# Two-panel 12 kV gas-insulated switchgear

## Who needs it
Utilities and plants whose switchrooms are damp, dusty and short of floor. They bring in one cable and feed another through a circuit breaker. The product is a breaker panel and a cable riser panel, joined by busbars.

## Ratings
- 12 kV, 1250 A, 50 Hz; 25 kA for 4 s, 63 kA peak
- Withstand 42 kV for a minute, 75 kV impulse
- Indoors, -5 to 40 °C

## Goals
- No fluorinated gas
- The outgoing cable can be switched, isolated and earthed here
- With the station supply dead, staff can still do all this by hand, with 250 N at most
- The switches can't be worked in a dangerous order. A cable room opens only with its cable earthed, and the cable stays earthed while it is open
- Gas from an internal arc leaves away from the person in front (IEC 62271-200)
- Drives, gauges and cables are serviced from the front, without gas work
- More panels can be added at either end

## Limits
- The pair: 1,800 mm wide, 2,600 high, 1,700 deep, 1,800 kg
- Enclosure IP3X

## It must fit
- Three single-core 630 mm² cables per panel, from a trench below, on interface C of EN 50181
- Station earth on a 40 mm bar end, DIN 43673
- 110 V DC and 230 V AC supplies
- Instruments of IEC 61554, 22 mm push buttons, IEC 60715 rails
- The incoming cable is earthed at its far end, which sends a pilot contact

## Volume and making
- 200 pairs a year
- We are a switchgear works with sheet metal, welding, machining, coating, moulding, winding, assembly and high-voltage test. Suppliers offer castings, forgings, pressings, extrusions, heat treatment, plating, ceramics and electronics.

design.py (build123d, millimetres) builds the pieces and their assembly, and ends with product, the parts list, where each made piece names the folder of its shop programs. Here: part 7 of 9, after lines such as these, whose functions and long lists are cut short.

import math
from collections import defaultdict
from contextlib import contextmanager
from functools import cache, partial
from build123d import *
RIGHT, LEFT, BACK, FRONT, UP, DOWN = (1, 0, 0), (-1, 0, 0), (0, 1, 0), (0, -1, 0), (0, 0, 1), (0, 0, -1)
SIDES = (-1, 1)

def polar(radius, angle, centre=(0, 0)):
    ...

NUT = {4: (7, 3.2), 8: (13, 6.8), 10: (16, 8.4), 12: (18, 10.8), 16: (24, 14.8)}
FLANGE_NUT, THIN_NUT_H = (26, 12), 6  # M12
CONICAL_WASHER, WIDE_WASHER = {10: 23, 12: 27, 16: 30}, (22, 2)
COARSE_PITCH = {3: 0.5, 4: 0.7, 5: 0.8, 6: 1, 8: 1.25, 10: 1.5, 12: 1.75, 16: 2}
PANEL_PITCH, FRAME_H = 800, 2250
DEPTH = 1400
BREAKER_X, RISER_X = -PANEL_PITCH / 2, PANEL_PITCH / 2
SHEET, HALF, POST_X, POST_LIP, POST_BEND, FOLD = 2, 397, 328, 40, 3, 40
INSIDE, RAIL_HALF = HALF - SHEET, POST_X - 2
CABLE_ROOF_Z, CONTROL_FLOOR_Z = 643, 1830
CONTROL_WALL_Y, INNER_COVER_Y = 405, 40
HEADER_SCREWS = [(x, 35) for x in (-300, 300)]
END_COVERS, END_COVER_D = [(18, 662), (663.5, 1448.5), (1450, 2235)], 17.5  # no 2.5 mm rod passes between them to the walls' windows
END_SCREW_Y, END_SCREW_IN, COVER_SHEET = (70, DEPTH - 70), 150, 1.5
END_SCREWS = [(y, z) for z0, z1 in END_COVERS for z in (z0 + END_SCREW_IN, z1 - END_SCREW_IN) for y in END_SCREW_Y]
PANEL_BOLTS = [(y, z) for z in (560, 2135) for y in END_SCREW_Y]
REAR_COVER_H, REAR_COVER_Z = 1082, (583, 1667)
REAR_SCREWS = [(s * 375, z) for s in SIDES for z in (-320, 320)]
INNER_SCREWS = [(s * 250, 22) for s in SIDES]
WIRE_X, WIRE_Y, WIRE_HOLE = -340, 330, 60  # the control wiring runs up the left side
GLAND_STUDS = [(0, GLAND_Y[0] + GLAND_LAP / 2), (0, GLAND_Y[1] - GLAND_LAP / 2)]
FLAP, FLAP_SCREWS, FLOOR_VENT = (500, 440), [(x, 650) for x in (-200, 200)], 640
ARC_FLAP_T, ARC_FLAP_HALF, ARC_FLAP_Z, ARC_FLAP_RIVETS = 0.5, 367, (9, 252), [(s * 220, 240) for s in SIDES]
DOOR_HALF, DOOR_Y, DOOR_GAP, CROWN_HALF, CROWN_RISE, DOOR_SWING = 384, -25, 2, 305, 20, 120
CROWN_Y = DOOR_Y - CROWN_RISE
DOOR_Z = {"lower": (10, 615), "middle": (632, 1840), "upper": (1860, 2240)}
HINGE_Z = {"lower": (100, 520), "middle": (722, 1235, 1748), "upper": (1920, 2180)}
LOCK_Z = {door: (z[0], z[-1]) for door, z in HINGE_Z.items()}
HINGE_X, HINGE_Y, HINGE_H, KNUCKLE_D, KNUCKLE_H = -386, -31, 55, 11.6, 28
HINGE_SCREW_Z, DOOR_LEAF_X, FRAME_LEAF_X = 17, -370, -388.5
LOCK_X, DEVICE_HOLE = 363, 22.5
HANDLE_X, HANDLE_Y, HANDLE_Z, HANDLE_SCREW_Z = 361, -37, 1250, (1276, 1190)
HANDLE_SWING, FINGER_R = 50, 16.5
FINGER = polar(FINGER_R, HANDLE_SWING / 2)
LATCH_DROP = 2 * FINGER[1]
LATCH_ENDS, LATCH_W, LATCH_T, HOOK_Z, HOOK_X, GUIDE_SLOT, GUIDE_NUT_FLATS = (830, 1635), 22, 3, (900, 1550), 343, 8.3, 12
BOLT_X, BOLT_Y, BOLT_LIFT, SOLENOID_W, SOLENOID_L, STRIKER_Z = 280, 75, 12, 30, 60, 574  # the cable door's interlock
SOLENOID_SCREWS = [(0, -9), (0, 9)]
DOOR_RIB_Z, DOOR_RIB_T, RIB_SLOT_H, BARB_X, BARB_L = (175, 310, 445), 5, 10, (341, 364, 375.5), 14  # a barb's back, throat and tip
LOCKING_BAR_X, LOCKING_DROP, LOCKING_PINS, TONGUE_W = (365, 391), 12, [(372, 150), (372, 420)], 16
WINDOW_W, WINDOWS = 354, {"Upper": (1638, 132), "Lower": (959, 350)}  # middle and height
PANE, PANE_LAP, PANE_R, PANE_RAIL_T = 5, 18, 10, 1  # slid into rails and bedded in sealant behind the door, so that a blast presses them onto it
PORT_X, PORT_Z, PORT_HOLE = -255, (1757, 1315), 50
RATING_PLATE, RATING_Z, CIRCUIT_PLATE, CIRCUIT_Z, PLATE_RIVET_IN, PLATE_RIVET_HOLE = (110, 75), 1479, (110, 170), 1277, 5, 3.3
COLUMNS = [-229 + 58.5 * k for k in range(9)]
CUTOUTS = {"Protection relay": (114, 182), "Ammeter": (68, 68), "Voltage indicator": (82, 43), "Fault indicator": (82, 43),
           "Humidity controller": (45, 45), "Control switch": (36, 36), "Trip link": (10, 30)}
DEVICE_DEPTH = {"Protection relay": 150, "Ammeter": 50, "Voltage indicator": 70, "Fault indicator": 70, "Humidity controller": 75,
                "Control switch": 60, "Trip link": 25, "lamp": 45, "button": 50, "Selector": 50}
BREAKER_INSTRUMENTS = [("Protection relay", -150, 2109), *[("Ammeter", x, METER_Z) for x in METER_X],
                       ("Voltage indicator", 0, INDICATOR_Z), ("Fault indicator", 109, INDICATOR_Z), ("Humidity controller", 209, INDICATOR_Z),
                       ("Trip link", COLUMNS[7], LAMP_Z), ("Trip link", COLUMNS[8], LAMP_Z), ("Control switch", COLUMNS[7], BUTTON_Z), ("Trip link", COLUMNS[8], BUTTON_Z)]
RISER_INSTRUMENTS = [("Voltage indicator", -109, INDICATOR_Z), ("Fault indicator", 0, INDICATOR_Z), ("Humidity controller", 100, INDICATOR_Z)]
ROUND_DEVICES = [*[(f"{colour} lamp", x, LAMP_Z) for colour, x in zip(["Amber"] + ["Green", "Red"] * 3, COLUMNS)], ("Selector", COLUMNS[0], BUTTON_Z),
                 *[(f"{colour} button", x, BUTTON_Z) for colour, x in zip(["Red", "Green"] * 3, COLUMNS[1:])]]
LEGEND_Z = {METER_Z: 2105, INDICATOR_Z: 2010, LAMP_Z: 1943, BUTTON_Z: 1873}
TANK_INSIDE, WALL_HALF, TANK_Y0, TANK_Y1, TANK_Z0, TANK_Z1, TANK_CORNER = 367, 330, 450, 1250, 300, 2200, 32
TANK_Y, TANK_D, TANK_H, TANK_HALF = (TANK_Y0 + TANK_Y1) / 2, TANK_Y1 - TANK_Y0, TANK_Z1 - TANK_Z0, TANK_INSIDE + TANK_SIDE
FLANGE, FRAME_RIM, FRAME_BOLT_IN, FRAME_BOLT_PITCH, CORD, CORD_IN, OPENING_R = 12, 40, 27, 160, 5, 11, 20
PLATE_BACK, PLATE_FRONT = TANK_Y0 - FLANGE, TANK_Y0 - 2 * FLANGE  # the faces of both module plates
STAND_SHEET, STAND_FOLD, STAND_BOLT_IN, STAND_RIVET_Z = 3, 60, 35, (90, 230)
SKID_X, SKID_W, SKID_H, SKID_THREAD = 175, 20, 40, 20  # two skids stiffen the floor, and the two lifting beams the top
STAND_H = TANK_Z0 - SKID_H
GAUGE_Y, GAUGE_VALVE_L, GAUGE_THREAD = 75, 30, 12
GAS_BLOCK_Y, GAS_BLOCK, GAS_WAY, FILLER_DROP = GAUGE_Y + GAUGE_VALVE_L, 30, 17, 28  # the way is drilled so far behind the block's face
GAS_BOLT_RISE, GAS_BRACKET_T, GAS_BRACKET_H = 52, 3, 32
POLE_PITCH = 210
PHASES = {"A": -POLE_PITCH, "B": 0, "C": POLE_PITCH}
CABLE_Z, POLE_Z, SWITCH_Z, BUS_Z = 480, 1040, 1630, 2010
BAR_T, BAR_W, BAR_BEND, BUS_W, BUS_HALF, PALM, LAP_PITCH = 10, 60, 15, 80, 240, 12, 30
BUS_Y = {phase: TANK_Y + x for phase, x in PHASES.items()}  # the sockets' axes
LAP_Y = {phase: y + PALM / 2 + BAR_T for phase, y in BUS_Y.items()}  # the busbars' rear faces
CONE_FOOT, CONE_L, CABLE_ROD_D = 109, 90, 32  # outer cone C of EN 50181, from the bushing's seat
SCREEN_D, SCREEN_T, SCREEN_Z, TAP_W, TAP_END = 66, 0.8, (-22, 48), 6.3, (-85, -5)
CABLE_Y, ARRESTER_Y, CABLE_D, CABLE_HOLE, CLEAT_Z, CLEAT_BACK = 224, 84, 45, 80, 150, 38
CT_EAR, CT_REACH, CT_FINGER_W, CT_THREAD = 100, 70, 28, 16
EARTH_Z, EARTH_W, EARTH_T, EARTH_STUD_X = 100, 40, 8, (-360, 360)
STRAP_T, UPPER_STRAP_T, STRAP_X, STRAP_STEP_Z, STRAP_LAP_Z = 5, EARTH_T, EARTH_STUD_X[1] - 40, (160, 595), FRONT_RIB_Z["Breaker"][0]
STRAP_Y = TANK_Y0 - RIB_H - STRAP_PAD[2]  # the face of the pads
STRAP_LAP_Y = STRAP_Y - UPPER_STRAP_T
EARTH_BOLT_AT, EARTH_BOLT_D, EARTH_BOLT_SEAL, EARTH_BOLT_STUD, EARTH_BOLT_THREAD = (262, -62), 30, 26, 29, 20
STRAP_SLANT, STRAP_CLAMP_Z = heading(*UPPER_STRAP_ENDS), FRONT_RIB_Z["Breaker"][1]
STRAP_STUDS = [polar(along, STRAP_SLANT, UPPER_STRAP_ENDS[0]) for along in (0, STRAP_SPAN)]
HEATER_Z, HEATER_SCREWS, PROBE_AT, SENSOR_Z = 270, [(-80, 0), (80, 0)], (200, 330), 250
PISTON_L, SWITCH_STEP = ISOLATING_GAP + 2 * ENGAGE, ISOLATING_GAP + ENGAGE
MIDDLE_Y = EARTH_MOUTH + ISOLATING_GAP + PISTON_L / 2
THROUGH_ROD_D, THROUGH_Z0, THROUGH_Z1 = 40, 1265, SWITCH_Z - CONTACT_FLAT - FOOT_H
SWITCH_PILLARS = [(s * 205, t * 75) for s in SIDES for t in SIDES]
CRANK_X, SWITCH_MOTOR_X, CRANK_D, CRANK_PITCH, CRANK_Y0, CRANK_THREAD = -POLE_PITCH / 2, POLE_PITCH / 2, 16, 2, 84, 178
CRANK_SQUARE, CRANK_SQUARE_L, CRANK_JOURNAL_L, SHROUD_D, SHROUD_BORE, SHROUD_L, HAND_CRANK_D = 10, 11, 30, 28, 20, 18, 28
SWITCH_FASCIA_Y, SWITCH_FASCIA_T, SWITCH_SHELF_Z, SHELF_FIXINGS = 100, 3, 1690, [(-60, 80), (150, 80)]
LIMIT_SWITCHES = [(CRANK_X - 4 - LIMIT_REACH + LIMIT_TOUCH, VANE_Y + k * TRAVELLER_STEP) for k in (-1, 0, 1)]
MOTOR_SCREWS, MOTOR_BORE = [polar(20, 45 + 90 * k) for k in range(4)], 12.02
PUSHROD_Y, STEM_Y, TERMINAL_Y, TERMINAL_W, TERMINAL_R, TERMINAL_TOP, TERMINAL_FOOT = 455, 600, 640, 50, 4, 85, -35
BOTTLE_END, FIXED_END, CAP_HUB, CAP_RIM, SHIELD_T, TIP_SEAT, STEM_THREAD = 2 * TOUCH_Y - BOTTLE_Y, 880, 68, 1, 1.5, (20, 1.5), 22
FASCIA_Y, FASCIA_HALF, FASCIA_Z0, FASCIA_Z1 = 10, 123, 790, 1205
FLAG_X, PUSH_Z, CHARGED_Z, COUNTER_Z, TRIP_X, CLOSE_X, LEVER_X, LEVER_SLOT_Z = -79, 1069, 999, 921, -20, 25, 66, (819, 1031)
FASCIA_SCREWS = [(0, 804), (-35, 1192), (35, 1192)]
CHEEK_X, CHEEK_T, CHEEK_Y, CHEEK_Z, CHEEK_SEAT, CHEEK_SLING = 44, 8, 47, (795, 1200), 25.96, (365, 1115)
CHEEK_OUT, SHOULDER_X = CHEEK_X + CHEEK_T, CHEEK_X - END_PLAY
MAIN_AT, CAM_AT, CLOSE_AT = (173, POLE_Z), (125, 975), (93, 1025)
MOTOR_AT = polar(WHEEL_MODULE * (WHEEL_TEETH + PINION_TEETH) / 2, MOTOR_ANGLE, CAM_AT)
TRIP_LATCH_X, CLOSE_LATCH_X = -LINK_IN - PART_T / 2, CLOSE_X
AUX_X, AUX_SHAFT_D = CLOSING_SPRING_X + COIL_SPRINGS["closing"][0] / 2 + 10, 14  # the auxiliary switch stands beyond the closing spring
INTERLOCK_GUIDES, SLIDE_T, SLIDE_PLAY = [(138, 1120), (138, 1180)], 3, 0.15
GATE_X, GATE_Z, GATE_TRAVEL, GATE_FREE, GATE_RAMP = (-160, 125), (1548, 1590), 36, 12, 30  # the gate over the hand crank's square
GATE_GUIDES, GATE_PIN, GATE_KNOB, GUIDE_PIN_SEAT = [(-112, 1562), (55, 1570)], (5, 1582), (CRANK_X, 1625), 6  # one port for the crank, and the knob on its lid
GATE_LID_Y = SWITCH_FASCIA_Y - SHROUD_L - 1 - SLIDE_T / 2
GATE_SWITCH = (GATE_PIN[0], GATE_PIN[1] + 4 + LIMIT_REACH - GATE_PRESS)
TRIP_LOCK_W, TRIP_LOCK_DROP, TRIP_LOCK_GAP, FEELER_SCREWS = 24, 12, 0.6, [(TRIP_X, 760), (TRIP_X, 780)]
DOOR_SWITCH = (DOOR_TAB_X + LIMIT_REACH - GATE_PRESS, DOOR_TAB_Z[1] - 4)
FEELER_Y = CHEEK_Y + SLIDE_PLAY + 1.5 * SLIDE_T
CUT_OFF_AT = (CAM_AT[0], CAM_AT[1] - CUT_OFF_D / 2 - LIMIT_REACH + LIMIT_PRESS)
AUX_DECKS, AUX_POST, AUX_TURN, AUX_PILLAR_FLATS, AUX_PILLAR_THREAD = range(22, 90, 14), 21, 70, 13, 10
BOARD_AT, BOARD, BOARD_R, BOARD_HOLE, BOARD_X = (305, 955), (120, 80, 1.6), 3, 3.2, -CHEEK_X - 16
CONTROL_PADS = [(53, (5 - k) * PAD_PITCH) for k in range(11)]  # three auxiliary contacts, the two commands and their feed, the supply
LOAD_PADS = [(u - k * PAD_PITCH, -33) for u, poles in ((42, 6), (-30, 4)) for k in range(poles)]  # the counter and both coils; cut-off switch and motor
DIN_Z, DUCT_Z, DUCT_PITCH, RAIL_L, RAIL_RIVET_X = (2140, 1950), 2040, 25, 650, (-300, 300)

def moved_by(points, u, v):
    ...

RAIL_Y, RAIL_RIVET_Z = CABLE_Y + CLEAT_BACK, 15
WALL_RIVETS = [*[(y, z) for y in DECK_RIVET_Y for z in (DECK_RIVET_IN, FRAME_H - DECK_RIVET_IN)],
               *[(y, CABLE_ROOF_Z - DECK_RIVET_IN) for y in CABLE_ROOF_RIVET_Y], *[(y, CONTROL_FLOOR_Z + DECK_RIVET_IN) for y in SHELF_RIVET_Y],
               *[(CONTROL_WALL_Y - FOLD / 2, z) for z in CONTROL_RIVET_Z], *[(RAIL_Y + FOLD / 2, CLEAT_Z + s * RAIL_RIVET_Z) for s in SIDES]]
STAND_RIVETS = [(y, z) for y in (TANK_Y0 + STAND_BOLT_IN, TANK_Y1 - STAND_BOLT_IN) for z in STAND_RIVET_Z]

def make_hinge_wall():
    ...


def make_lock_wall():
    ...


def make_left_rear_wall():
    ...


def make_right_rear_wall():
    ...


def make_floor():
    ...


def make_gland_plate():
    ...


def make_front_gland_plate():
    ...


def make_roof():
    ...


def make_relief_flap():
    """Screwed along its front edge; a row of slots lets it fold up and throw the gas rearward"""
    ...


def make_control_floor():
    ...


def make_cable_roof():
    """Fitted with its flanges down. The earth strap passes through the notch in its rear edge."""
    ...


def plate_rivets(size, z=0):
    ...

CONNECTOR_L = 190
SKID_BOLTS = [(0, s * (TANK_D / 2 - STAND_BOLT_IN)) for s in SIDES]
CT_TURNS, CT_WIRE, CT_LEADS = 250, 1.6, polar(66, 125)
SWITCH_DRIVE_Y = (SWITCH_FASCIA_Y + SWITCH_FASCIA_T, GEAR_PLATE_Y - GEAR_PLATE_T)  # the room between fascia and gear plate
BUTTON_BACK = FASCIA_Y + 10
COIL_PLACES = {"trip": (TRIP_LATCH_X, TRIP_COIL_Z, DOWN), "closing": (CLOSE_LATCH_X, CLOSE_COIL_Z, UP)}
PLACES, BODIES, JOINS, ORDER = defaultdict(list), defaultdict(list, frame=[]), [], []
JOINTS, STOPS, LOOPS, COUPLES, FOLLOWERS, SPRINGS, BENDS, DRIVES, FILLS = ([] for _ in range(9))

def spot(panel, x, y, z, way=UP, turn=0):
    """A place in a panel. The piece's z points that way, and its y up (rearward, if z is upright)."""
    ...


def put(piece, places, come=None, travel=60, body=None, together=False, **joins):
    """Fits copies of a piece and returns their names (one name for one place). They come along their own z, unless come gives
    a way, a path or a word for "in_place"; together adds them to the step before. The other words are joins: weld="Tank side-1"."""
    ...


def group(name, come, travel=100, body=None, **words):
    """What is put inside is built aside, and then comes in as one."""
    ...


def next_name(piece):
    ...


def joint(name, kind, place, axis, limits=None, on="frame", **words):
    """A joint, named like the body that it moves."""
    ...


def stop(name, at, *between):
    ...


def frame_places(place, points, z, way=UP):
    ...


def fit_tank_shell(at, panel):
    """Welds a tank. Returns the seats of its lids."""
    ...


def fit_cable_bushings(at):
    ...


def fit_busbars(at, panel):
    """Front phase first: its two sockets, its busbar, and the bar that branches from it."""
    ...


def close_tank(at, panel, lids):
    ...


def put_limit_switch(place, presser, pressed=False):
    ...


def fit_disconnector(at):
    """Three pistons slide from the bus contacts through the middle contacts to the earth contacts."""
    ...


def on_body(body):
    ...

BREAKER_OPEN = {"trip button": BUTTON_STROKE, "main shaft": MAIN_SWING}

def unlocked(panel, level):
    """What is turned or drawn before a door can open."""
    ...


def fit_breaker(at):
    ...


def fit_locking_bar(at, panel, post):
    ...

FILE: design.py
def fit_frame(at, panel):
    """The tank is set on its stands, and the frame is riveted round it."""
    floor, glands = put("Floor", at(0, 0, 0)), at(0, 0, SHEET)
    put("Clinch stud M4x12", frame_places(glands, GLAND_STUDS, -SHEET), DOWN, press=floor)
    stand, _ = put("Tank stand", [at(0, TANK_Y0, 0, BACK), at(0, TANK_Y1, 0, FRONT)], UP)
    put("Weld stud M12x35", [at(x, TANK_Y0, EARTH_Z, FRONT) for x in EARTH_STUD_X + (STRAP_X,) * (panel == "Breaker")], weld=stand)
    put("Arc baffle", at(0, TANK_Y0, 0, FRONT), weld=stand)
    put("Cable room flap", at(0, TANK_Y0 + STAND_SHEET, 0, BACK), travel=80)
    put("Rivet 5x5.5", frame_places(at(0, TANK_Y0, 0, FRONT), ARC_FLAP_RIVETS, SHEET))
    put("Earth bar", at(0, TANK_Y0, EARTH_Z, FRONT))
    put("Bolt M8x16", [at(x, TANK_Y0 - EARTH_T, EARTH_Z, FRONT) for x in PHASES.values()])
    linked = EARTH_STUD_X[-1 if panel == "Breaker" else 0]
    put("Bar nut M12", [at(x, TANK_Y0 - EARTH_T, EARTH_Z, FRONT) for x in EARTH_STUD_X if x != linked])
    gland_plate = put("Gland plate", glands)
    front_half = put("Front gland plate", glands)
    put("Wire grommet", at(WIRE_X, WIRE_Y, 2 * SHEET), snap=gland_plate)
    put("Cable grommet", [at(x, CABLE_Y, 2 * SHEET) for x in PHASES.values()], snap=[gland_plate, front_half])
    put("Nut M4", frame_places(glands, GLAND_STUDS, SHEET))
    with group(f"{panel.lower()} tank", UP):
        lids = fit_tank_shell(at, panel)
        fit_cable_bushings(at)
        if panel == "Breaker":
            fit_disconnector(at)
            fit_breaker(at)
            past_poles = [(0, 320, 0), (0, 0, -250), (0, 400, 0)]
            put("Pole link", [at(x, TERMINAL_Y, POLE_Z + TERMINAL_TOP) for x in PHASES.values()], past_poles)
            for y, z, way in ((TERMINAL_Y, POLE_Z + TERMINAL_TOP + BAR_T, UP), (MIDDLE_Y, THROUGH_Z0 - BAR_T, DOWN)):
                put("Bar bolt M16x35", [at(x, y, z, way) for x in PHASES.values()], [(0, 0, 40 * way[2]), (60, 0, 0), *past_poles])
            put("Feeder bar", [at(x, LAP_Y["A"], CABLE_Z) for x in PHASES.values()], BACK, 700)
            put("Bar bolt M16x35", [at(x, y + BAR_T, z, BACK) for x in PHASES.values() for y, z in ((LAP_Y["A"], CABLE_Z), (FIXED_END, POLE_Z))])
        fit_busbars(at, panel)
        close_tank(at, panel, lids)
    for end, (_, v) in zip(SIDES, SKID_BOLTS):
        under_tank = [(0, 0, -35), (0, -100 * end, 0), (-PANEL_PITCH if panel == "Breaker" else PANEL_PITCH, 0, 0)]
        put("Bolt M10x20", [at(s * SKID_X, TANK_Y + v, STAND_H - STAND_SHEET, DOWN) for s in SIDES], under_tank)
    if panel == "Breaker":
        past_gears = [(0, -36, 0), (40, 0, 0), (0, -200, 0)]
        put("Upper earth strap", at(STRAP_X, STRAP_Y, STRAP_LAP_Z, FRONT, STRAP_SLANT), past_gears)
        put("Earth strap", at(STRAP_X, 0, 0), [(0, -36, 0), (200, 0, 0)])
        nuts = [((STRAP_X, EARTH_Z), TANK_Y0 - EARTH_T - STRAP_T), *zip(STRAP_STUDS, (STRAP_LAP_Y - STRAP_T, STRAP_LAP_Y))]
        put("Bar nut M12", [at(x, y, z, FRONT) for (x, z), y in nuts], [(0, -28, 0), (120, 0, 0)])
        put("Bar nut M16", at(0, STRAP_LAP_Y, SWITCH_Z, FRONT) * Pos(*EARTH_BOLT_AT), [(0, -22, 0), *past_gears[1:]])

    def rivets(way, points, piece="Rivet 5x4"):
        put(piece, [at(way[0] * HALF, y, z, way) for y, z in points])

    gas_bolts = [z + GAS_BOLT_RISE for z in PORT_Z[:len(lids)]]
    with group(next_name("Hinge wall"), FRONT, 500):
        hinge_wall = put("Hinge wall", at(0, 0, 0))
        put("Gas bracket", [at(0, 0, z) for z in gas_bolts], RIGHT, weld=hinge_wall)
        roof = put("Cable roof", at(0, 0, CABLE_ROOF_Z, DOWN), RIGHT, 100)
    put("Washer bolt M8x25", [at(PORT_X, GAS_BLOCK_Y - GAS_BRACKET_T, z, FRONT) for z in gas_bolts], travel=120)
    put("Left rear wall", at(0, 0, 0), LEFT, 100)
    shelves = roof, put("Control floor", at(0, 0, CONTROL_FLOOR_Z), RIGHT, 800)
    for shelf, z in zip(shelves, (CABLE_ROOF_Z, CONTROL_FLOOR_Z + SHEET)):
        put("Wire grommet", at(WIRE_X, WIRE_Y, z), snap=shelf)
    put("Control wall", at(0, CONTROL_WALL_Y, CONTROL_FLOOR_Z, FRONT), UP, 450)
    with group(next_name("Cable rail"), RIGHT, 800):
        put("Cable rail", at(0, RAIL_Y, CLEAT_Z, BACK))
        put("Cable cleat", [at(x, RAIL_Y, CLEAT_Z, FRONT) for x in PHASES.values()])
        put("Nut M10", [at(x, RAIL_Y + SHEET, CLEAT_Z, BACK) for x in PHASES.values()])
    with group(next_name("Lock wall"), RIGHT):
        lock_wall = put("Lock wall", at(0, 0, 0))
        fit_locking_bar(at, panel, lock_wall)
    put("Right rear wall", at(0, 0, 0), RIGHT, 100)
    put("Roof", at(0, 0, FRAME_H, DOWN), UP, 120)
    inward, wall = (LEFT, lock_wall) if panel == "Breaker" else (RIGHT, hinge_wall)
    put("Wire grommet", at(-inward[0] * INSIDE, WIRE_Y, DUCT_Z, inward), snap=wall)
    for way in (LEFT, RIGHT):
        rivets(way, WALL_RIVETS)
        rivets(way, STAND_RIVETS, "Rivet 5x5")
    put("Header", at(0, 0, FRAME_H))
    put("Relief flap", at(0, TANK_Y, FRAME_H))
    put("Tapping screw 4.8x13", [at(x, y, FRAME_H + SHEET) for x, y in HEADER_SCREWS + FLAP_SCREWS])


def fit_cable_room(at, panel):
    heater = at(0, TANK_Y0 - SHEET, HEATER_Z, FRONT)
    put("Heater", heater, travel=500)
    put("Cap screw M4x10", frame_places(heater, HEATER_SCREWS, 4), travel=500)
    name, seat = f"{panel.lower()} door bolt", at(BOLT_X, BOLT_Y, CABLE_ROOF_Z - SHEET)
    solenoid = [put("Door solenoid", seat, DOWN), put("Door solenoid bolt", seat, body=name, together=True)]
    put("Button screw M4x8", frame_places(seat, SOLENOID_SCREWS, SHEET))
    joint(name, "slide", seat, UP, [0, BOLT_LIFT], **({"after": {"disconnector": 2 * SWITCH_STEP}} if panel == "Breaker" else {}))
    DRIVES.append({"joint": name, "by": solenoid, "rated": 15, "peak": 25, "speed": 200, "brake": False})
    put("Humidity probe", at(-INSIDE, *PROBE_AT, RIGHT), [(120, 0, 0), (0, -300, 0)], glue=f"Hinge wall-{len(PLACES['Hinge wall'])}")
    for x in PHASES.values() if panel == "Breaker" else ():
        ring = at(x, TANK_Y0 - CT_REACH, CABLE_Z, FRONT)
        with group(next_name("Transformer casting"), FRONT, 450):
            winding = put("Transformer winding", ring, "wound", glue=put("Transformer core", ring))
            put("Transformer casting", ring, "poured", overmould=winding)
        put("Washer bolt M6x35", frame_places(ring, [(0, s * CT_EAR) for s in SIDES], 20))
    if panel == "Breaker":
        with on_body("trip lock"):
            feeler = put("Door feeler", at(0, FEELER_Y + SLIDE_T / 2, 0, FRONT), [(0, 0, -200), (0, -100, 0)])
            put("Button screw M4x8", frame_places(at(0, CHEEK_Y + SLIDE_PLAY, 0, FRONT), FEELER_SCREWS, 0))
        FOLLOWERS.append({"joint": "trip lock", "between": [feeler, "Feeler ramp-1"], "toward": 1})
    cones = [at(x, PLATE_BACK - CONE_FOOT, CABLE_Z, FRONT) for x in PHASES.values()]
    plugs = put("Cable plug", cones, travel=350)
    if panel == "Riser":
        for x, plug in zip(PHASES.values(), plugs):
            put("Fault sensor", at(x, CABLE_Y, SENSOR_Z), [(0, 0, -58), (0, -300, 0)], clamp=plug)
    put("Surge arrester", [place * Pos(Z=CONNECTOR_L) for place in cones], travel=200)


RAIL_DEVICES = {"Breaker": ([*[("Miniature breaker", -250 + 36 * k) for k in range(4)], ("Contactor", -60), ("Contactor", -10), ("Contactor", 40), ("Cabinet lamp", 190)],
                            [("Terminal strip", -150), ("Terminal strip", 150)]),
                "Riser": ([*[("Miniature breaker", -250 + 36 * k) for k in range(2)], ("Cabinet lamp", 190)], [("Terminal strip", 150)])}


def fit_control_room(at, panel):
    face = CONTROL_WALL_Y - SHEET
    for z, devices in zip(DIN_Z, RAIL_DEVICES[panel]):
        with group(next_name("DIN rail"), FRONT, 450):
            rail = put("DIN rail", at(0, face, z, FRONT))
            for piece, x in devices:
                put(piece, at(x, face - 7.5, z, FRONT), RIGHT, 650, clamp=rail)
        put("Rivet 5x3", [at(x, face - 1, z, FRONT) for x in RAIL_RIVET_X])
    put("Wire duct", at(0, face, DUCT_Z, FRONT), travel=450)
    put("Rivet 5x4", [at(x, face - 2, DUCT_Z, FRONT) for x in RAIL_RIVET_X])
    if panel == "Riser":
        put("Hand crank", at(40, 180, CONTROL_FLOOR_Z + SHEET + HAND_CRANK_D / 2, RIGHT), [(0, 0, FOLD), (0, -350, 0)], rests="Control floor-2")


def fit_fascias(at):
    face = at(0, SWITCH_FASCIA_Y, SWITCH_Z, FRONT)
    with group("disconnector fascia", FRONT, 120):
        carrier = put("Disconnector fascia", face * Pos(Z=-SWITCH_FASCIA_T))
        put("Crank shroud", at(CRANK_X, SWITCH_FASCIA_Y, SWITCH_Z, FRONT), press=carrier)
        with group("crank gate", FRONT, 60, "crank gate"):
            gate = put("Crank gate", at(0, 0, 0))
            pin = put("Dowel 8x24", at(GATE_PIN[0], SWITCH_DRIVE_Y[0] + 10, GATE_PIN[1], FRONT), press=gate)
            put("Gate knob", at(GATE_KNOB[0], GATE_LID_Y - SLIDE_T / 2, GATE_KNOB[1], FRONT), press=gate)
        guides = put("Guide pin", [at(x, SWITCH_FASCIA_Y, z, FRONT) for x, z in GATE_GUIDES], press=carrier)
        put_limit_switch(at(GATE_SWITCH[0], SWITCH_DRIVE_Y[0], GATE_SWITCH[1], BACK, 180), pin, True)
    joint("crank gate", "slide", at(0, SWITCH_FASCIA_Y - SLIDE_T / 2, GATE_GUIDES[0][1]), LEFT, [-GATE_TRAVEL, GATE_TRAVEL], holds_by="hand",
          after=BREAKER_OPEN | {"disconnector": SWITCH_STEP})
    for s in SIDES:
        stop("crank gate", s * GATE_TRAVEL, gate, guides[0])
    put("Button screw M6x12", frame_places(face, SWITCH_PILLARS, 0))
    put("Button screw M5x12", frame_places(face, SHELF_FIXINGS, 0))
    put("Mechanism cover", at(0, 0, CABLE_ROOF_Z), FRONT)
    with group("breaker fascia", FRONT):
        fascia = put("Breaker fascia", at(0, FASCIA_Y, 0, BACK))
        put("Operation counter", at(FLAG_X, FASCIA_Y + SHEET, COUNTER_Z, BACK), glue=fascia)
        put("Breaker data plate", at(1, FASCIA_Y, 966, FRONT), glue=fascia)
    put("Button screw M4x8", frame_places(at(0, FASCIA_Y, 0, FRONT), FASCIA_SCREWS, 0))


def fit_panel(at, panel):
    fit_frame(at, panel)
    fit_cable_room(at, panel)
    fit_control_room(at, panel)
    if panel == "Breaker":
        fit_fascias(at)
    else:
        put("Riser cover", at(0, 0, CABLE_ROOF_Z), FRONT)
    put("Tapping screw 4.8x13", [at(x, y, z + way[2] * COVER_SHEET, way) for x, y in INNER_SCREWS for z, way in ((CABLE_ROOF_Z, UP), (CONTROL_FLOOR_Z, DOWN))], travel=20)


def fit_middle_door(at, panel, name, skin):
    inside, windows = DOOR_Y + SHEET, WINDOWS.items() if panel == "Breaker" else ()
    put("Latch keeper", at(0, 0, 0), BACK, weld=skin)
    for level, (z, _) in windows:
        put(f"{level} pane rail", [at(s * (WINDOW_W / 2 + PANE_LAP), CROWN_Y + SHEET, z, BACK, 90 + 90 * s) for s in SIDES], weld=skin)
    for s, (level, (z, h)) in zip(SIDES, windows):
        put(f"{level} pane", at(0, CROWN_Y + SHEET, z, BACK), [(0, 0, s * (h + PANE_LAP + 2)), (0, 60, 0)], glue=skin)
    put("Rating strip", at(0, CROWN_Y, DOOR_Z["middle"][1] - 2, FRONT), glue=skin)
    for piece, size, z in (("Rating plate", RATING_PLATE, RATING_Z), ("Circuit plate", CIRCUIT_PLATE, CIRCUIT_Z)):
        put(piece, at(0, CROWN_Y, z, FRONT))
        put("Rivet 3x3", frame_places(at(0, CROWN_Y, z, FRONT), plate_rivets(size), 1))
    put("Port cap", [at(PORT_X, CROWN_Y, z, FRONT) for z in PORT_Z[:1 + (panel == "Breaker")]], snap=skin)
    handle, bolt, pivot = f"{panel.lower()} handle", f"{panel.lower()} latch bar", at(HANDLE_X, HANDLE_Y, HANDLE_Z, FRONT)
    bar = put("Latch bar", at(HANDLE_X, inside + 0.15, HANDLE_Z, BACK), [(-LATCH_W, 0, 0), (0, 60, 0)], body=bolt)
    base = put("Handle base", pivot)
    lever = put("Handle lever", pivot, body=handle, together=True)
    put("Button screw M5x14", [at(HANDLE_X, DOOR_Y - 5, z, FRONT) for z in HANDLE_SCREW_Z], travel=15)
    guides = put("Guide nut", [at(HANDLE_X, inside, z, BACK) for z in HANDLE_SCREW_Z])
    joint(handle, "hinge", pivot, LEFT, [0, HANDLE_SWING], name, holds_by=[lever, base])
    joint(bolt, "slide", at(HANDLE_X, inside, HANDLE_Z), DOWN, [0, LATCH_DROP], name)
    LOOPS.append({"between": [bolt, handle], "type": "slot", "at": tuple(at(HANDLE_X, HANDLE_Y + FINGER[0], HANDLE_Z + FINGER[1]).position), "axis": RIGHT, "along": BACK})
    stop(handle, 0, lever, base)
    stop(handle, HANDLE_SWING, bar, guides[0])


def fit_instruments(at, panel, skin):
    boxes, rounds = (BREAKER_INSTRUMENTS, ROUND_DEVICES) if panel == "Breaker" else (RISER_INSTRUMENTS, [])
    put("Legend plate", [at(x, CROWN_Y, LEGEND_Z[z], FRONT) for _, x, z in boxes + rounds if z in LEGEND_Z], glue=skin)
    for piece, x, z in boxes:
        put(piece, at(x, CROWN_Y, z, FRONT), travel=180, snap=skin)
    for piece, x, z in rounds:
        guarded = piece.endswith("button")
        if guarded:
            put("Button guard", at(x, CROWN_Y, z, FRONT))
        put(piece, at(x, CROWN_Y - guarded, z, FRONT), travel=80)
    put("Ring nut", [at(x, CROWN_Y + SHEET, z, BACK) for _, x, z in rounds])


def fit_door(at, panel, level, piece):
    """A door is fitted out on the bench and held in its place; the hinges go onto their screws from the front."""
    name, (z0, z1) = f"{panel.lower()} {level} door", DOOR_Z[level]
    locks = {f"{name} lock {k}": z for k, z in enumerate(LOCK_Z[level], 1)}
    screws = [z + HINGE_SCREW_Z for z in HINGE_Z[level]]
    put("Cap screw M4x8", [at(FRAME_LEAF_X, SHEET, z, BACK) for z in screws], [(0, 60, 0), (100, 0, 0), (0, -150, 0)] if level != "middle" else None, 20)
    posts = [f"{wall} wall-{1 + (panel == 'Riser')}" for wall in ("Hinge", "Lock")]
    put(f"{level.capitalize()} door seal", at(0, 0, (z0 + z1) / 2, FRONT), glue=posts)
    pivot, bar, lower = at(HINGE_X, HINGE_Y, HINGE_Z[level][0]), f"{panel.lower()} locking bar", level == "lower"
    swung_in = {"turn": {"at": tuple(pivot.position), "axis": DOWN, "angle": 60},
                "aside": {BODIES[f"{panel.lower()} door bolt"][0]: (0, 0, BOLT_LIFT), **{copy: (0, 0, -LOCKING_DROP) for copy in BODIES[bar]}}}
    with group(name, [(0, 0, -12), (0, -100, 0)] if level == "middle" else FRONT, 200, name, **(swung_in if lower else {})):
        skin = put(piece, at(0, 0, z0))
        put("Door cap", [at(0, 0, z0), at(0, 0, z1 - SHEET)], BACK, weld=skin)
        put("Cap screw M4x8", [at(DOOR_LEAF_X, DOOR_Y + SHEET, z, BACK) for z in screws])
        if lower:
            claw = put("Door claw", at(0, 0, 0), BACK, weld=skin)
            put("Door rib", [at(0, 0, z) for z in DOOR_RIB_Z], BACK, weld=[skin, claw])
            put("Door striker", at(BOLT_X, BOLT_Y, STRIKER_Z), BACK, weld=skin)
        if (panel, level) == ("Breaker", "lower"):
            put("Feeler ramp", at(TRIP_X, FEELER_Y, STRIKER_Z), BACK, weld=skin)
        if level == "middle":
            fit_middle_door(at, panel, name, skin)
        if level == "upper":
            fit_instruments(at, panel, skin)
        for lock, z in locks.items():
            housing = put("Lock housing", at(LOCK_X, DOOR_Y, z, FRONT))
            barrel = put("Lock barrel", at(LOCK_X, DOOR_Y, z, FRONT), body=lock, together=True)
            put("Ring nut", at(LOCK_X, DOOR_Y + SHEET, z, BACK, 30))
            joint(lock, "hinge", at(LOCK_X, DOOR_Y, z), BACK if lower else FRONT, [0, 90], name, holds_by=[barrel, housing])
    for z in HINGE_Z[level]:
        leaf = put("Hinge door leaf", at(HINGE_X, HINGE_Y, z), FRONT, body=name)
        fixed = put("Hinge frame leaf", at(HINGE_X, HINGE_Y, z), together=True)
    tongues = [put("Lock tongue", at(LOCK_X, SHEET, z, BACK, 180 * lower), travel=30 if lower else 20, body=lock) for lock, z in locks.items()]
    if lower:
        FOLLOWERS.append({"joint": bar, "between": [BODIES[bar][0], tongues[0]], "toward": 1})
    joint(name, "hinge", pivot, DOWN, [0, DOOR_SWING], after=unlocked(panel.lower(), level), holds_by="hand")
    stop(name, DOOR_SWING, leaf, fixed)


def fit_switchgear():
    at, left, right = partial(spot, 0), partial(spot, BREAKER_X), partial(spot, RISER_X)
    fit_panel(left, "Breaker")
    for y in BUS_Y.values():
        with group(next_name("Coupler pin"), RIGHT, 120):
            put("Coupler sleeve", at(0, y, BUS_Z, RIGHT), "poured", overmould=put("Coupler pin", at(0, y, BUS_Z, RIGHT)))
    put("Joint seal", left(HALF, DEPTH / 2, FRAME_H / 2, RIGHT), glue=["Lock wall-1", "Right rear wall-1"])
    rows = [(out, [(y, z) for y, z in PANEL_BOLTS if y == row]) for row, out in zip(END_SCREW_Y, (-150, 150))]
    for out, row in rows:
        put("Bolt M8x20", [left(INSIDE, y, z, LEFT) for y, z in row], [(-100, 0, 0), (0, out, 0)])
    put("Panel spacer", [left(HALF, y, z, RIGHT) for y, z in PANEL_BOLTS])
    with group("riser panel", RIGHT, 150):
        fit_panel(right, "Riser")
    for out, row in rows:
        put("Nut M8", [right(-INSIDE, y, z, RIGHT) for y, z in row], [(100, 0, 0), (0, out, 0)])
    put("Earth link", at(0, TANK_Y0 - EARTH_T, EARTH_Z, FRONT), [(0, -28, 0), (90, 0, 0)])
    for s in SIDES:
        put("Bar nut M12", at(s * (RISER_X - EARTH_STUD_X[-1]), TANK_Y0 - 2 * EARTH_T, EARTH_Z, FRONT), [(0, -30, 0), (s * 60, 0, 0), (0, -450, 0)])
    for panel, way, walls in ((left, LEFT, ("Hinge wall-1", "Left rear wall-1")), (right, RIGHT, ("Lock wall-2", "Right rear wall-2"))):
        for wall, row in zip(walls, END_SCREW_Y):
            put("Standoff M6x18", [panel(way[0] * INSIDE, y, z, way) for y, z in END_SCREWS if y == row], press=wall)
        outside = way[0] * (HALF + END_COVER_D)
        for level, (z0, z1) in zip(("Lower", "Upper", "Upper"), END_COVERS):
            put(f"{level} end cover", panel(outside, DEPTH / 2, (z0 + z1) / 2, (-way[0], 0, 0)), way)
        put("Button screw M6x12", [panel(outside, y, z, way) for y, z in END_SCREWS])
        put("Rear cover", [panel(0, DEPTH + COVER_SHEET, z, FRONT) for z in REAR_COVER_Z], BACK)
        put("Tapping screw 4.8x13", [panel(x, DEPTH + COVER_SHEET, z + middle, BACK) for x, z in REAR_SCREWS for middle in REAR_COVER_Z])
    for place, panel, doors in ((left, "Breaker", ("Relay door", "Breaker door", "Cable door")), (right, "Riser", ("Indicator door", "Riser door", "Cable door"))):
        for level, piece in zip(("upper", "middle", "lower"), doors):
            fit_door(place, panel, level, piece)


# ---------------------------------------------------------------- Wiring

CABLES = []
PLUS, MINUS, LIVE, NEUTRAL, EARTH, MULTICORE = "red plastic", "black plastic", "brown plastic", "blue plastic", "#8fb322 plastic", "grey plastic"
DC, AC, LEAD_D = (PLUS, MINUS), (LIVE, NEUTRAL), 3
STRIP_Y, STRIP_UNDER, STRIP_OVER, TERMINAL_PITCH = CONTROL_WALL_Y - 22, DIN_Z[1] - 24, DIN_Z[1] + 24, 6.2
WIRE_LANES = [(WIRE_X + 7.5 * u, WIRE_Y + 7.5 * v) for u in range(-2, 3) for v in range(-2, 3)]
LOOM_Y, LOOM_Z, LOOM_D = 60, 2000, 14
BRAID_D, BRAID_POST_Y, BRAID_DOOR_X, BRAID_RISE, BRAID_DROP = 4, 20, -285, 130, 90  # both ends lie so far above their door's lower edge; the loop hangs under them
BOARD_FAN = 380, 940  # where the control board's multicore is stripped
FAN_X, FAN_Z, LOOM_BACK, STRIP_FRONT = 270, STRIP_UNDER - 45, STRIP_Y - 45, CONTROL_WALL_Y - SHEET - 47.5  # multicores are stripped beside the terminals

# Every core is named by what it carries. Cores of one name meet on that name's terminals.
BATTERY, PROTECTION, CONTROL, MOTORS = ((f"{circuit} +", f"{circuit} -") for circuit in ("battery", "protection", "control", "motors"))
MAINS, HEATING = ((f"{circuit} L", f"{circuit} N") for circuit in ("mains", "heating"))
FEED, RETURN = CONTROL
POSITIONS, PROBE = ("on bus", "isolated", "earthed"), ("probe supply", "probe signal", "probe common")
CORE_COLOURS = {"-": MINUS, "L": LIVE, "N": NEUTRAL, "PE": EARTH}
# The upper and the lower poles of each device on the upper rail; a contactor's last pole is its coil
RAIL_CORES = {"Breaker": [(MAINS, HEATING), (BATTERY, PROTECTION), (BATTERY, CONTROL), (BATTERY, MOTORS),
                          ((*MOTORS, "to bus"), ("motor 1", "motor 2", RETURN)), ((*MOTORS, "to earth"), ("motor 2", "motor 1", RETURN)),
                          ((FEED, "trip order", "earthed"), ("release", "trip", RETURN)), ((), HEATING)],
              "Riser": [(MAINS, HEATING), (BATTERY, CONTROL), ((), HEATING)]}
DOOR_CORES = (*CONTROL, *HEATING, "heater L", "PE", *PROBE, *[f"{kind} {phase}" for kind in ("tap", "current") for phase in PHASES])
LOOM_CORES = {"Breaker": (*DOOR_CORES, *PROTECTION, *POSITIONS, "gas 1", "gas 2", "riser gas", "charged", "closed", "open", "door shut", "may move",
                          "to bus", "to earth", "command feed", "close", "trip order"),
              "Riser": (*DOOR_CORES, "dead")}
LINK_CORES = {"Breaker": (*BATTERY, *MAINS, FEED, "riser gas"), "Riser": (*BATTERY, *MAINS, "alarm feed", "gas 1")}  # the two ends of the multicore between the panels


def wire(at, d, finish, *corners, door=None):
    """A cable through these corners, bent to three diameters. With a door, what lies in front of the loom's clip swings with it."""
    points, through = [at(*corner).position for corner in corners], []
    for k, (a, b) in enumerate(zip(points, points[1:])):
        way = (b - a).normalized()
        bend = way * min(3 * d, 0.45 * (b - a).length)
        for point in (a + bend if k else a, b - bend if k < len(points) - 2 else b):
            through.append([door if door and point.Y < 2 * LOOM_Y + 30 else "frame", [round(v, 1) for v in point], [round(v, 3) for v in way]])
    CABLES.append({"d": d, "finish": finish, "through": through})


def beside(corners, side):
    return [[v + side * 0.4 * LEAD_D for v in corner] for corner in corners]


def leads(at, colours, *corners, door=None):
    """Both leads of a device, side by side."""
    for s, finish in zip(SIDES, colours):
        wire(at, LEAD_D, finish, *beside(corners, s), door=door)


def earth_braid(at, door, z):
    """From the hinge post to its door, 240 long: the loop pays out as the door swings to its stop."""
    bend, skin = 3 * BRAID_D, CROWN_Y + SHEET
    falling, rising, high, low = (bend - POST_X, BRAID_POST_Y), (BRAID_DOOR_X, skin + bend), z - bend, z - BRAID_DROP + bend
    across = (Vector(rising) - Vector(falling)).normalized()
    sag = [Vector(*leg, z - BRAID_DROP) - across * (s * bend) for leg, s in zip((falling, rising), SIDES)]
    way = [("frame", (-POST_X, BRAID_POST_Y, z), RIGHT), ("frame", (*falling, high), DOWN), ("frame", (*falling, low), DOWN), ("frame", sag[0], across),
           (door, sag[1], across), (door, (*rising, low), UP), (door, (*rising, high), UP), (door, (BRAID_DOOR_X, skin, z), FRONT)]
    CABLES.append({"d": BRAID_D, "finish": EARTH, "through": [[body, tuple(at(*point).position), tuple(along)] for body, point, along in way]})

def field_devices(panel):
    """Outside the control room: the cores of each device, whether they share a sheath, and their way from its terminals toward the left wall."""
    breaker = panel == "Breaker"
    devices = [(("heater L", HEATING[1]), False, [(-62, TANK_Y0 - 15, HEATER_Z + 20), (-110, TANK_Y0 - 15, HEATER_Z + 20)]),
               (("PE",), False, [(-POLE_PITCH - 10, TANK_Y0 - EARTH_T + 1, EARTH_Z), (-POLE_PITCH - 10, 400, EARTH_Z)])]
    devices += [((FEED if breaker else "alarm feed", f"gas {k}"), False, [(PORT_X - 31, GAUGE_Y - 18, z), (-310, GAUGE_Y - 18, z)]) for k, z in enumerate(PORT_Z[:1 + breaker], 1)]
    tab_x, tab_y, tab_z = TAP_END[0], PLATE_BACK - FLANGE / 2, CABLE_Z + TAP_END[1]
    devices += [((f"tap {phase}", "PE"), True, [(x + tab_x, tab_y, tab_z), (x + tab_x - 25, tab_y, tab_z), (x + tab_x - 25, 400, tab_z + 25), (x + tab_x - 25, 400, 612 + x / 30), (-335, 395, 612 + x / 30)])
                for phase, x in PHASES.items()]
    devices += [(("door bolt", RETURN), False, [(BOLT_X, BOLT_Y + SOLENOID_W / 2, CABLE_ROOF_Z - 14), (BOLT_X, 200, CABLE_ROOF_Z - 14), (-280, 200, CABLE_ROOF_Z - 14)]),
                (PROBE, True, [(11 - INSIDE, PROBE_AT[0] + 23, PROBE_AT[1]), (11 - INSIDE, PROBE_AT[0] + 70, PROBE_AT[1])])]
    if not breaker:
        return devices + [((f"current {phase}", "PE"), False, [(x, CABLE_Y + 54, SENSOR_Z + 13), (x, 300, SENSOR_Z + 13), (x, 300, SENSOR_Z + 60 + x / 20)]) for phase, x in PHASES.items()]
    (u, v), front, (door_x, door_z) = CT_LEADS, TANK_Y0 - CT_REACH - 27, DOOR_SWITCH
    devices += [((f"current {phase}", "PE"), False, [(x + u, front, CABLE_Z + v), (x + u, front - 30, CABLE_Z + v), (x + u, front - 30, 610 + x / 20)]) for phase, x in PHASES.items()]
    devices += [((FEED, position), False, [(x - 8, y, SWITCH_SHELF_Z + 8), (-180, y, SWITCH_SHELF_Z + 8), (-180, y, SWITCH_SHELF_Z + 45)]) for position, (x, y) in zip(POSITIONS, LIMIT_SWITCHES)]
    return devices + [(("motor 1", "motor 2"), False, [(SWITCH_MOTOR_X + 27, 210, SWITCH_Z), (175, 210, SWITCH_Z), (175, 210, 1520)]),
                      ((FEED, "door shut"), False, [(door_x, CHEEK_Y + 5, door_z - 14), (door_x, CHEEK_Y + 5, 740), (door_x, 200, 740)]),
                      (("door shut", "gate shut"), False, [(GATE_SWITCH[0], SWITCH_DRIVE_Y[0] + 10, GATE_SWITCH[1]), (GATE_SWITCH[0], 170, GATE_SWITCH[1]), (GATE_SWITCH[0], 170, 1505)]),
                      (("gate shut", "may move", "release", "door bolt", FEED, "closed", "open"), True, [(AUX_X + 90, *MAIN_AT), (AUX_X + 120, *MAIN_AT), (AUX_X + 120, MAIN_AT[0], 1250)]),
                      ((FEED, "charged"), False, [(-CHEEK_OUT - 5, CUT_OFF_AT[0] + 14, CUT_OFF_AT[1]), (-CHEEK_OUT - 5, 170, CUT_OFF_AT[1]), (-CHEEK_OUT - 5, 170, 830)]),
                      (("trip", "close", "command feed", *CONTROL), True, [(-130, *BOARD_FAN), (-160, *BOARD_FAN)])]


def wire_board(at):
    """Each lead of the spring drive ends in a terminal of its own on the control board."""
    x = BOARD_X - BOARD[2] - LEAD_D
    trip, closing = ([(u, CHEEK_Y + 15, z - 50 * way[2]), (u, CHEEK_Y + 15, z - 65 * way[2])] for u, z, way in COIL_PLACES.values())
    routes = [[(FLAG_X - 16, BUTTON_BACK, COUNTER_Z), (-112, BUTTON_BACK, COUNTER_Z), (-112, 200, COUNTER_Z), (-112, 200, 855)],
              [*trip, (TRIP_LATCH_X, CHEEK_Y + 11, 1220), (-110, CHEEK_Y + 11, 1220), (-110, 236, 1220), (-110, 236, 870)],
              [*closing, (CLOSE_LATCH_X, CHEEK_Y + 11, 775)],
              [(-CHEEK_OUT - 5, CUT_OFF_AT[0], CUT_OFF_AT[1] - 8), (-CHEEK_OUT - 5, CUT_OFF_AT[0], 785)],
              [(CHEEK_OUT + 175, *MOTOR_AT), (255, *MOTOR_AT), (255, MOTOR_AT[0], 760)]]
    for k, (y, z) in enumerate(moved_by(LOAD_PADS, *BOARD_AT)):
        route = beside(routes[k // 2], SIDES[k % 2])
        last, _, level = route[-1]
        wire(at, LEAD_D, DC[k % 2], *route, (last, y, level), (x, y, level), (x, y, z))
    for k, (y, z) in enumerate(moved_by(CONTROL_PADS, *BOARD_AT)):
        if k < 6:
            deck, side, level, behind = AUX_X + AUX_DECKS[k // 2], SIDES[k % 2], 1210 + 4 * k, y + 16 + 3.5 * k
            post, out = (polar(side * r, AUX_TURN, MAIN_AT) for r in (AUX_POST, AUX_POST + 15))
            clear = MAIN_AT[0] + side * (AUX_POST + 15)
            way = [(deck, *post), (deck, *out), (deck, clear, out[1]), (deck, clear, level), (deck, 240, level), (x, 240, level), (x, behind, level), (x, behind, z)]
        else:
            way = [(-130, *BOARD_FAN), (-95, BOARD_FAN[0], z), (x, BOARD_FAN[0], z)]
        wire(at, LEAD_D, MINUS if k == len(CONTROL_PADS) - 1 else PLUS, *way, (x, y, z))


def field_cores(at, panel):
    """What comes to the terminals from below, as (core, its way so far): the devices, the cables from the trench and the link between the panels."""
    devices = field_devices(panel)
    from_trench = [BATTERY, (*MAINS, "PE")] if panel == "Breaker" else [("dead", "door bolt")]
    devices += [(cores, True, [(*lane, 0)]) for cores, lane in zip(from_trench, WIRE_LANES[len(devices):])]
    ends = [(core, [(FAN_X, WIRE_Y, FAN_Z)]) for core in LINK_CORES[panel]]
    for (cores, sheathed, route), lane in zip(devices, WIRE_LANES):
        way, fan = route + [(*lane, route[-1][2])] * (len(route) > 1) + [(*lane, FAN_Z)], (-FAN_X, lane[1], FAN_Z)
        if sheathed:
            wire(at, 6, MULTICORE, *way, fan)
        ends += [(core, [*way, fan] if sheathed else beside(way, SIDES[k])) for k, core in enumerate(cores)]
    return ends


def rail_cores(panel):
    """From each pole on the upper rail into the duct, as (core, its way so far)."""
    ends = []
    for k, ((piece, middle), rows) in enumerate(zip(RAIL_DEVICES[panel][0], RAIL_CORES[panel])):
        half, poles = {"Miniature breaker": (44, (-9, 9)), "Contactor": (29, (-15, -5, 15)), "Cabinet lamp": (22, (-9, 9))}[piece]
        level, over, front = DUCT_Z + 3.5 * k - 12, DIN_Z[0] + 65, STRIP_Y - 75
        for side, cores in zip((1, -1), rows):
            for core, x in zip(cores, (middle + pole for pole in poles)):
                gap = DUCT_PITCH * round(x / DUCT_PITCH)
                upper = [(x, STRIP_Y, over), (x, front, over), (x, front, level), (x, STRIP_Y - 9, level)]
                lower = [(x, STRIP_Y, DUCT_Z + 45), (gap, STRIP_Y + 5, DUCT_Z + 28), (gap, STRIP_Y + 5, level)]
                ends.append((core, [(x, STRIP_Y, DIN_Z[0] + side * half), *(upper if side > 0 else lower)]))
    return ends


def wire_terminals(at, panel):
    """A terminal carries one potential and takes two cores in each clamp; where more meet, neighbours are bridged. Returns where the door's loom begins."""
    free = (strip + TERMINAL_PITCH * (k - 14.5) for _, strip in RAIL_DEVICES[panel][1] for k in range(30))
    below, above, loom = field_cores(at, panel), rail_cores(panel) + [(core, []) for core in LOOM_CORES[panel]], []
    for core in dict(below + above):
        colour = CORE_COLOURS.get(core.split()[-1], PLUS)
        lower, upper = ([way for name, way in ends if name == core] for ends in (below, above))
        row = [next(free) for _ in range(math.ceil(max(len(lower), len(upper)) / 2))]
        clamps = [(x, STRIP_Y + s * LEAD_D / 2) for x in row for s in SIDES]
        for way, (x, y) in zip(lower, clamps):
            wire(at, LEAD_D, colour, *way, (x, y, FAN_Z), (x, y, STRIP_UNDER))
        for way, (x, y) in zip(upper, clamps):
            if way:
                gap = DUCT_PITCH * round(x / DUCT_PITCH)
                wire(at, LEAD_D, colour, *way, (gap, y, way[-1][2]), (gap, y, DUCT_Z - 28), (x, y, STRIP_OVER + 15), (x, y, STRIP_OVER))
            else:
                wire(at, LEAD_D, colour, (x, LOOM_BACK, LOOM_Z), (x, y, LOOM_Z), (x, y, STRIP_OVER))
                loom.append(x)
        for a, b in zip(row, row[1:]):
            wire(at, 2, colour, *[(x, STRIP_FRONT - out, DIN_Z[1]) for x, out in ((a, 0), (a, 8), (b, 8), (b, 0))])
    return max(loom)


def wire_panel(at, panel):
    door, start = f"{panel.lower()} upper door", wire_terminals(at, panel)
    wire(at, LOOM_D, MULTICORE, (start, LOOM_BACK, LOOM_Z), (-280, LOOM_BACK, LOOM_Z), (-280, 200, 1890), (-280, LOOM_Y, LOOM_Z), (COLUMNS[-1], LOOM_Y, LOOM_Z), door=door)
    for piece, x, z in BREAKER_INSTRUMENTS + ROUND_DEVICES if panel == "Breaker" else RISER_INSTRUMENTS:
        back = CROWN_Y + DEVICE_DEPTH[piece.split()[-1] if piece not in CUTOUTS else piece]
        turn = max(back + 20, LOOM_Y - 20)
        leads(at, AC if piece == "Humidity controller" else DC, (x, back, z), (x, turn, z), (x, turn, LOOM_Z), (x, LOOM_Y, LOOM_Z), door=door)

    bar = TANK_Y0 - EARTH_T
    for x in PHASES.values():
        wire(at, CABLE_D, "black rubber", (x, CABLE_Y, CABLE_Z - 260), (x, CABLE_Y, 0))
        wire(at, 8, EARTH, (x, CABLE_Y + 28, CABLE_Z - 240), (x, 360, CABLE_Z - 240), (x, 360, EARTH_Z + 10), (x, bar, EARTH_Z + 10))
        wire(at, 8, EARTH, (x, ARRESTER_Y, CABLE_Z - 290), (x, ARRESTER_Y, 70), (x + 70, CABLE_Y, 70), (x, 390, EARTH_Z - 10), (x, bar, EARTH_Z - 10))
    for level, (z, _) in DOOR_Z.items():
        earth_braid(at, f"{panel.lower()} {level} door", z + BRAID_RISE)
    if panel == "Breaker":
        wire_board(at)
        wire(at, 18, EARTH, (EARTH_STUD_X[0], bar, EARTH_Z), (EARTH_STUD_X[0], 385, EARTH_Z), (EARTH_STUD_X[0], 385, 2 * SHEET))


def wire_switchgear():
    wire_panel(partial(spot, BREAKER_X), "Breaker")
    wire_panel(partial(spot, RISER_X), "Riser")
    ends = [[(x + FAN_X, WIRE_Y, FAN_Z), (x + FAN_X + 50, WIRE_Y, FAN_Z), (x + FAN_X + 50, WIRE_Y, DUCT_Z)] for x in (BREAKER_X, RISER_X)]
    wire(partial(spot, 0), 10, MULTICORE, *ends[0], *ends[1][::-1])


# ---------------------------------------------------------------- Materials and catalogue names


def made(material, finish, **words):
    return {"material": material, "finish": finish, **words}


def bought(name, finish, grams, *threads, **words):
    return {"bought": name, "finish": finish, "grams": grams, **({"threads": list(threads)} if threads else {}), **words}


def threaded(d, start, way, length, pitch=None, male=True):
    return {"male": male, "d": d, "pitch": pitch or COARSE_PITCH[d], "from": list(start), "to": [a + length * b for a, b in zip(start, way)]}


def weld_stud(d, length):
    return bought(f"weld stud ISO 13918 RD M{d} x {length}, stainless steel", "stainless steel", round(d * d * length / 180), threaded(d, (0, 0, 5), UP, length - 5), material="stainless steel 304")


def bar_bolt(d, length, grams):
    return bought(f"hexagon bolt M{d} x {length}, 8.8, with captive conical washer DIN 6908", "zinc steel", grams, threaded(d, (0, 0, 0), DOWN, length - 3))


def bar_nut(d, grams):
    return bought(f"hexagon nut M{d} with captive conical washer DIN 6796", "zinc steel", grams, tapped(d, (0, 0, 3), UP, NUT[d][1]))


def flange_nut(name):
    return bought(name, "zinc steel", 20, tapped(12, (0, 0, 0), UP, FLANGE_NUT[1]))


def washer_bolt(d, length, grams):
    return bought(f"hexagon bolt M{d} x {length}, 8.8, with wide captive washer", "zinc steel", grams, threaded(d, (0, 0, 0), DOWN, length - WIDE_WASHER[1]))


def with_folders(pieces):
    return {name: words if "bought" in words else {"folder": name.lower().replace(" ", "_"), **words} for name, words in pieces.items()}


tapped = partial(threaded, male=False)
GALVANISED, PLATED_STEEL = ("galvanised steel DX51D", "zinc steel"), ("mild steel S235", "zinc steel")
GREY_SHEET, GREEN_SHEET = ("steel DC01", "#cdd0d1 paint"), ("steel DC01", "#3fa88a paint")
STAINLESS, VACUUM_STEEL = ("stainless steel 304", "stainless steel"), ("stainless steel 304L", "stainless steel")
KOVAR = "nickel alloy Kovar", "nickel"  # grows with heat as the ceramic does
TURNED_STEEL, WELDED_STEEL = ("free-cutting steel 11SMnPb30", "zinc steel"), ("structural steel S355", "zinc steel")
SHAFT_STEEL, CASE_STEEL = ("alloy steel 42CrMo4", "blackened steel"), ("case-hardening steel 16MnCr5", "blackened steel")
GEAR_STEEL, SPRING_STEEL, BRONZE = ("steel C45", "blackened steel"), ("spring steel", "blackened steel"), ("bronze CuSn12", "bronze")
TINNED_COPPER, SILVERED_COPPER = ("copper ETP", "copper"), ("copper ETP", "silver")
BLACK_BAR, BLACK_TANK = ("copper ETP", "black paint"), (STAINLESS[0], "black paint")  # matt, to radiate the losses; laps and seats stay bright
EPOXY, SILICONE, BLACK = ("cast epoxy", "#8a2f1e plastic"), ("silicone HTV", "#55585c rubber"), "black paint"
SWITCH_MOTOR = "planetary gear motor 52 mm, 110 V DC 100 W, 3 N m at 240 rpm"
CHARGING_MOTOR = "planetary gear motor 52 mm, 110 V DC 60 W, 17 N m at 15 rpm"
RELEASE_COIL = "push solenoid actuator 110 V DC 200 W short duty, 5 mm, 80 N"
DOOR_SOLENOID = "solenoid bolt actuator 110 V DC 8 W, sprung out when off, 12 mm, 15 N"
DOOR_SEAL = "self-adhesive sealing strip 6 x 3, closed-cell EPDM foam"
DAMPER = "hydraulic shock absorber M14 x 1.5 with its return spring, 12 mm, 31 J a stroke"
MOTOR_THREADS, DEVICE_THREAD = [tapped(5, (*p, 0), UP, 10) for p in MOTOR_SCREWS], threaded(22, (0, 0, 0), DOWN, 18, 1.5)
SHOWN_DOORS = [("breaker", "upper"), ("breaker", "middle")]

if __name__ == "__main__":
    fit_switchgear()
    wire_switchgear()
    assembly = Compound(children=[
        *[place * make_hinge_wall() for place in PLACES["Hinge wall"]],  # Hinge wall
        *[place * make_lock_wall() for place in PLACES["Lock wall"]],  # Lock wall
        *[place * make_left_rear_wall() for place in PLACES["Left rear wall"]],  # Left rear wall
        *[place * make_right_rear_wall() for place in PLACES["Right rear wall"]],  # Right rear wall
        *[place * make_floor() for place in PLACES["Floor"]],  # Floor
        *[place * make_gland_plate() for place in PLACES["Gland plate"]],  # Gland plate
        *[place * make_front_gland_plate() for place in PLACES["Front gland plate"]],  # Front gland plate
        *[place * make_roof() for place in PLACES["Roof"]],  # Roof
        *[place * make_relief_flap() for place in PLACES["Relief flap"]],  # Relief flap
        *[place * make_control_floor() for place in PLACES["Control floor"]],  # Control floor
        *[place * make_cable_roof() for place in PLACES["Cable roof"]],  # Cable roof
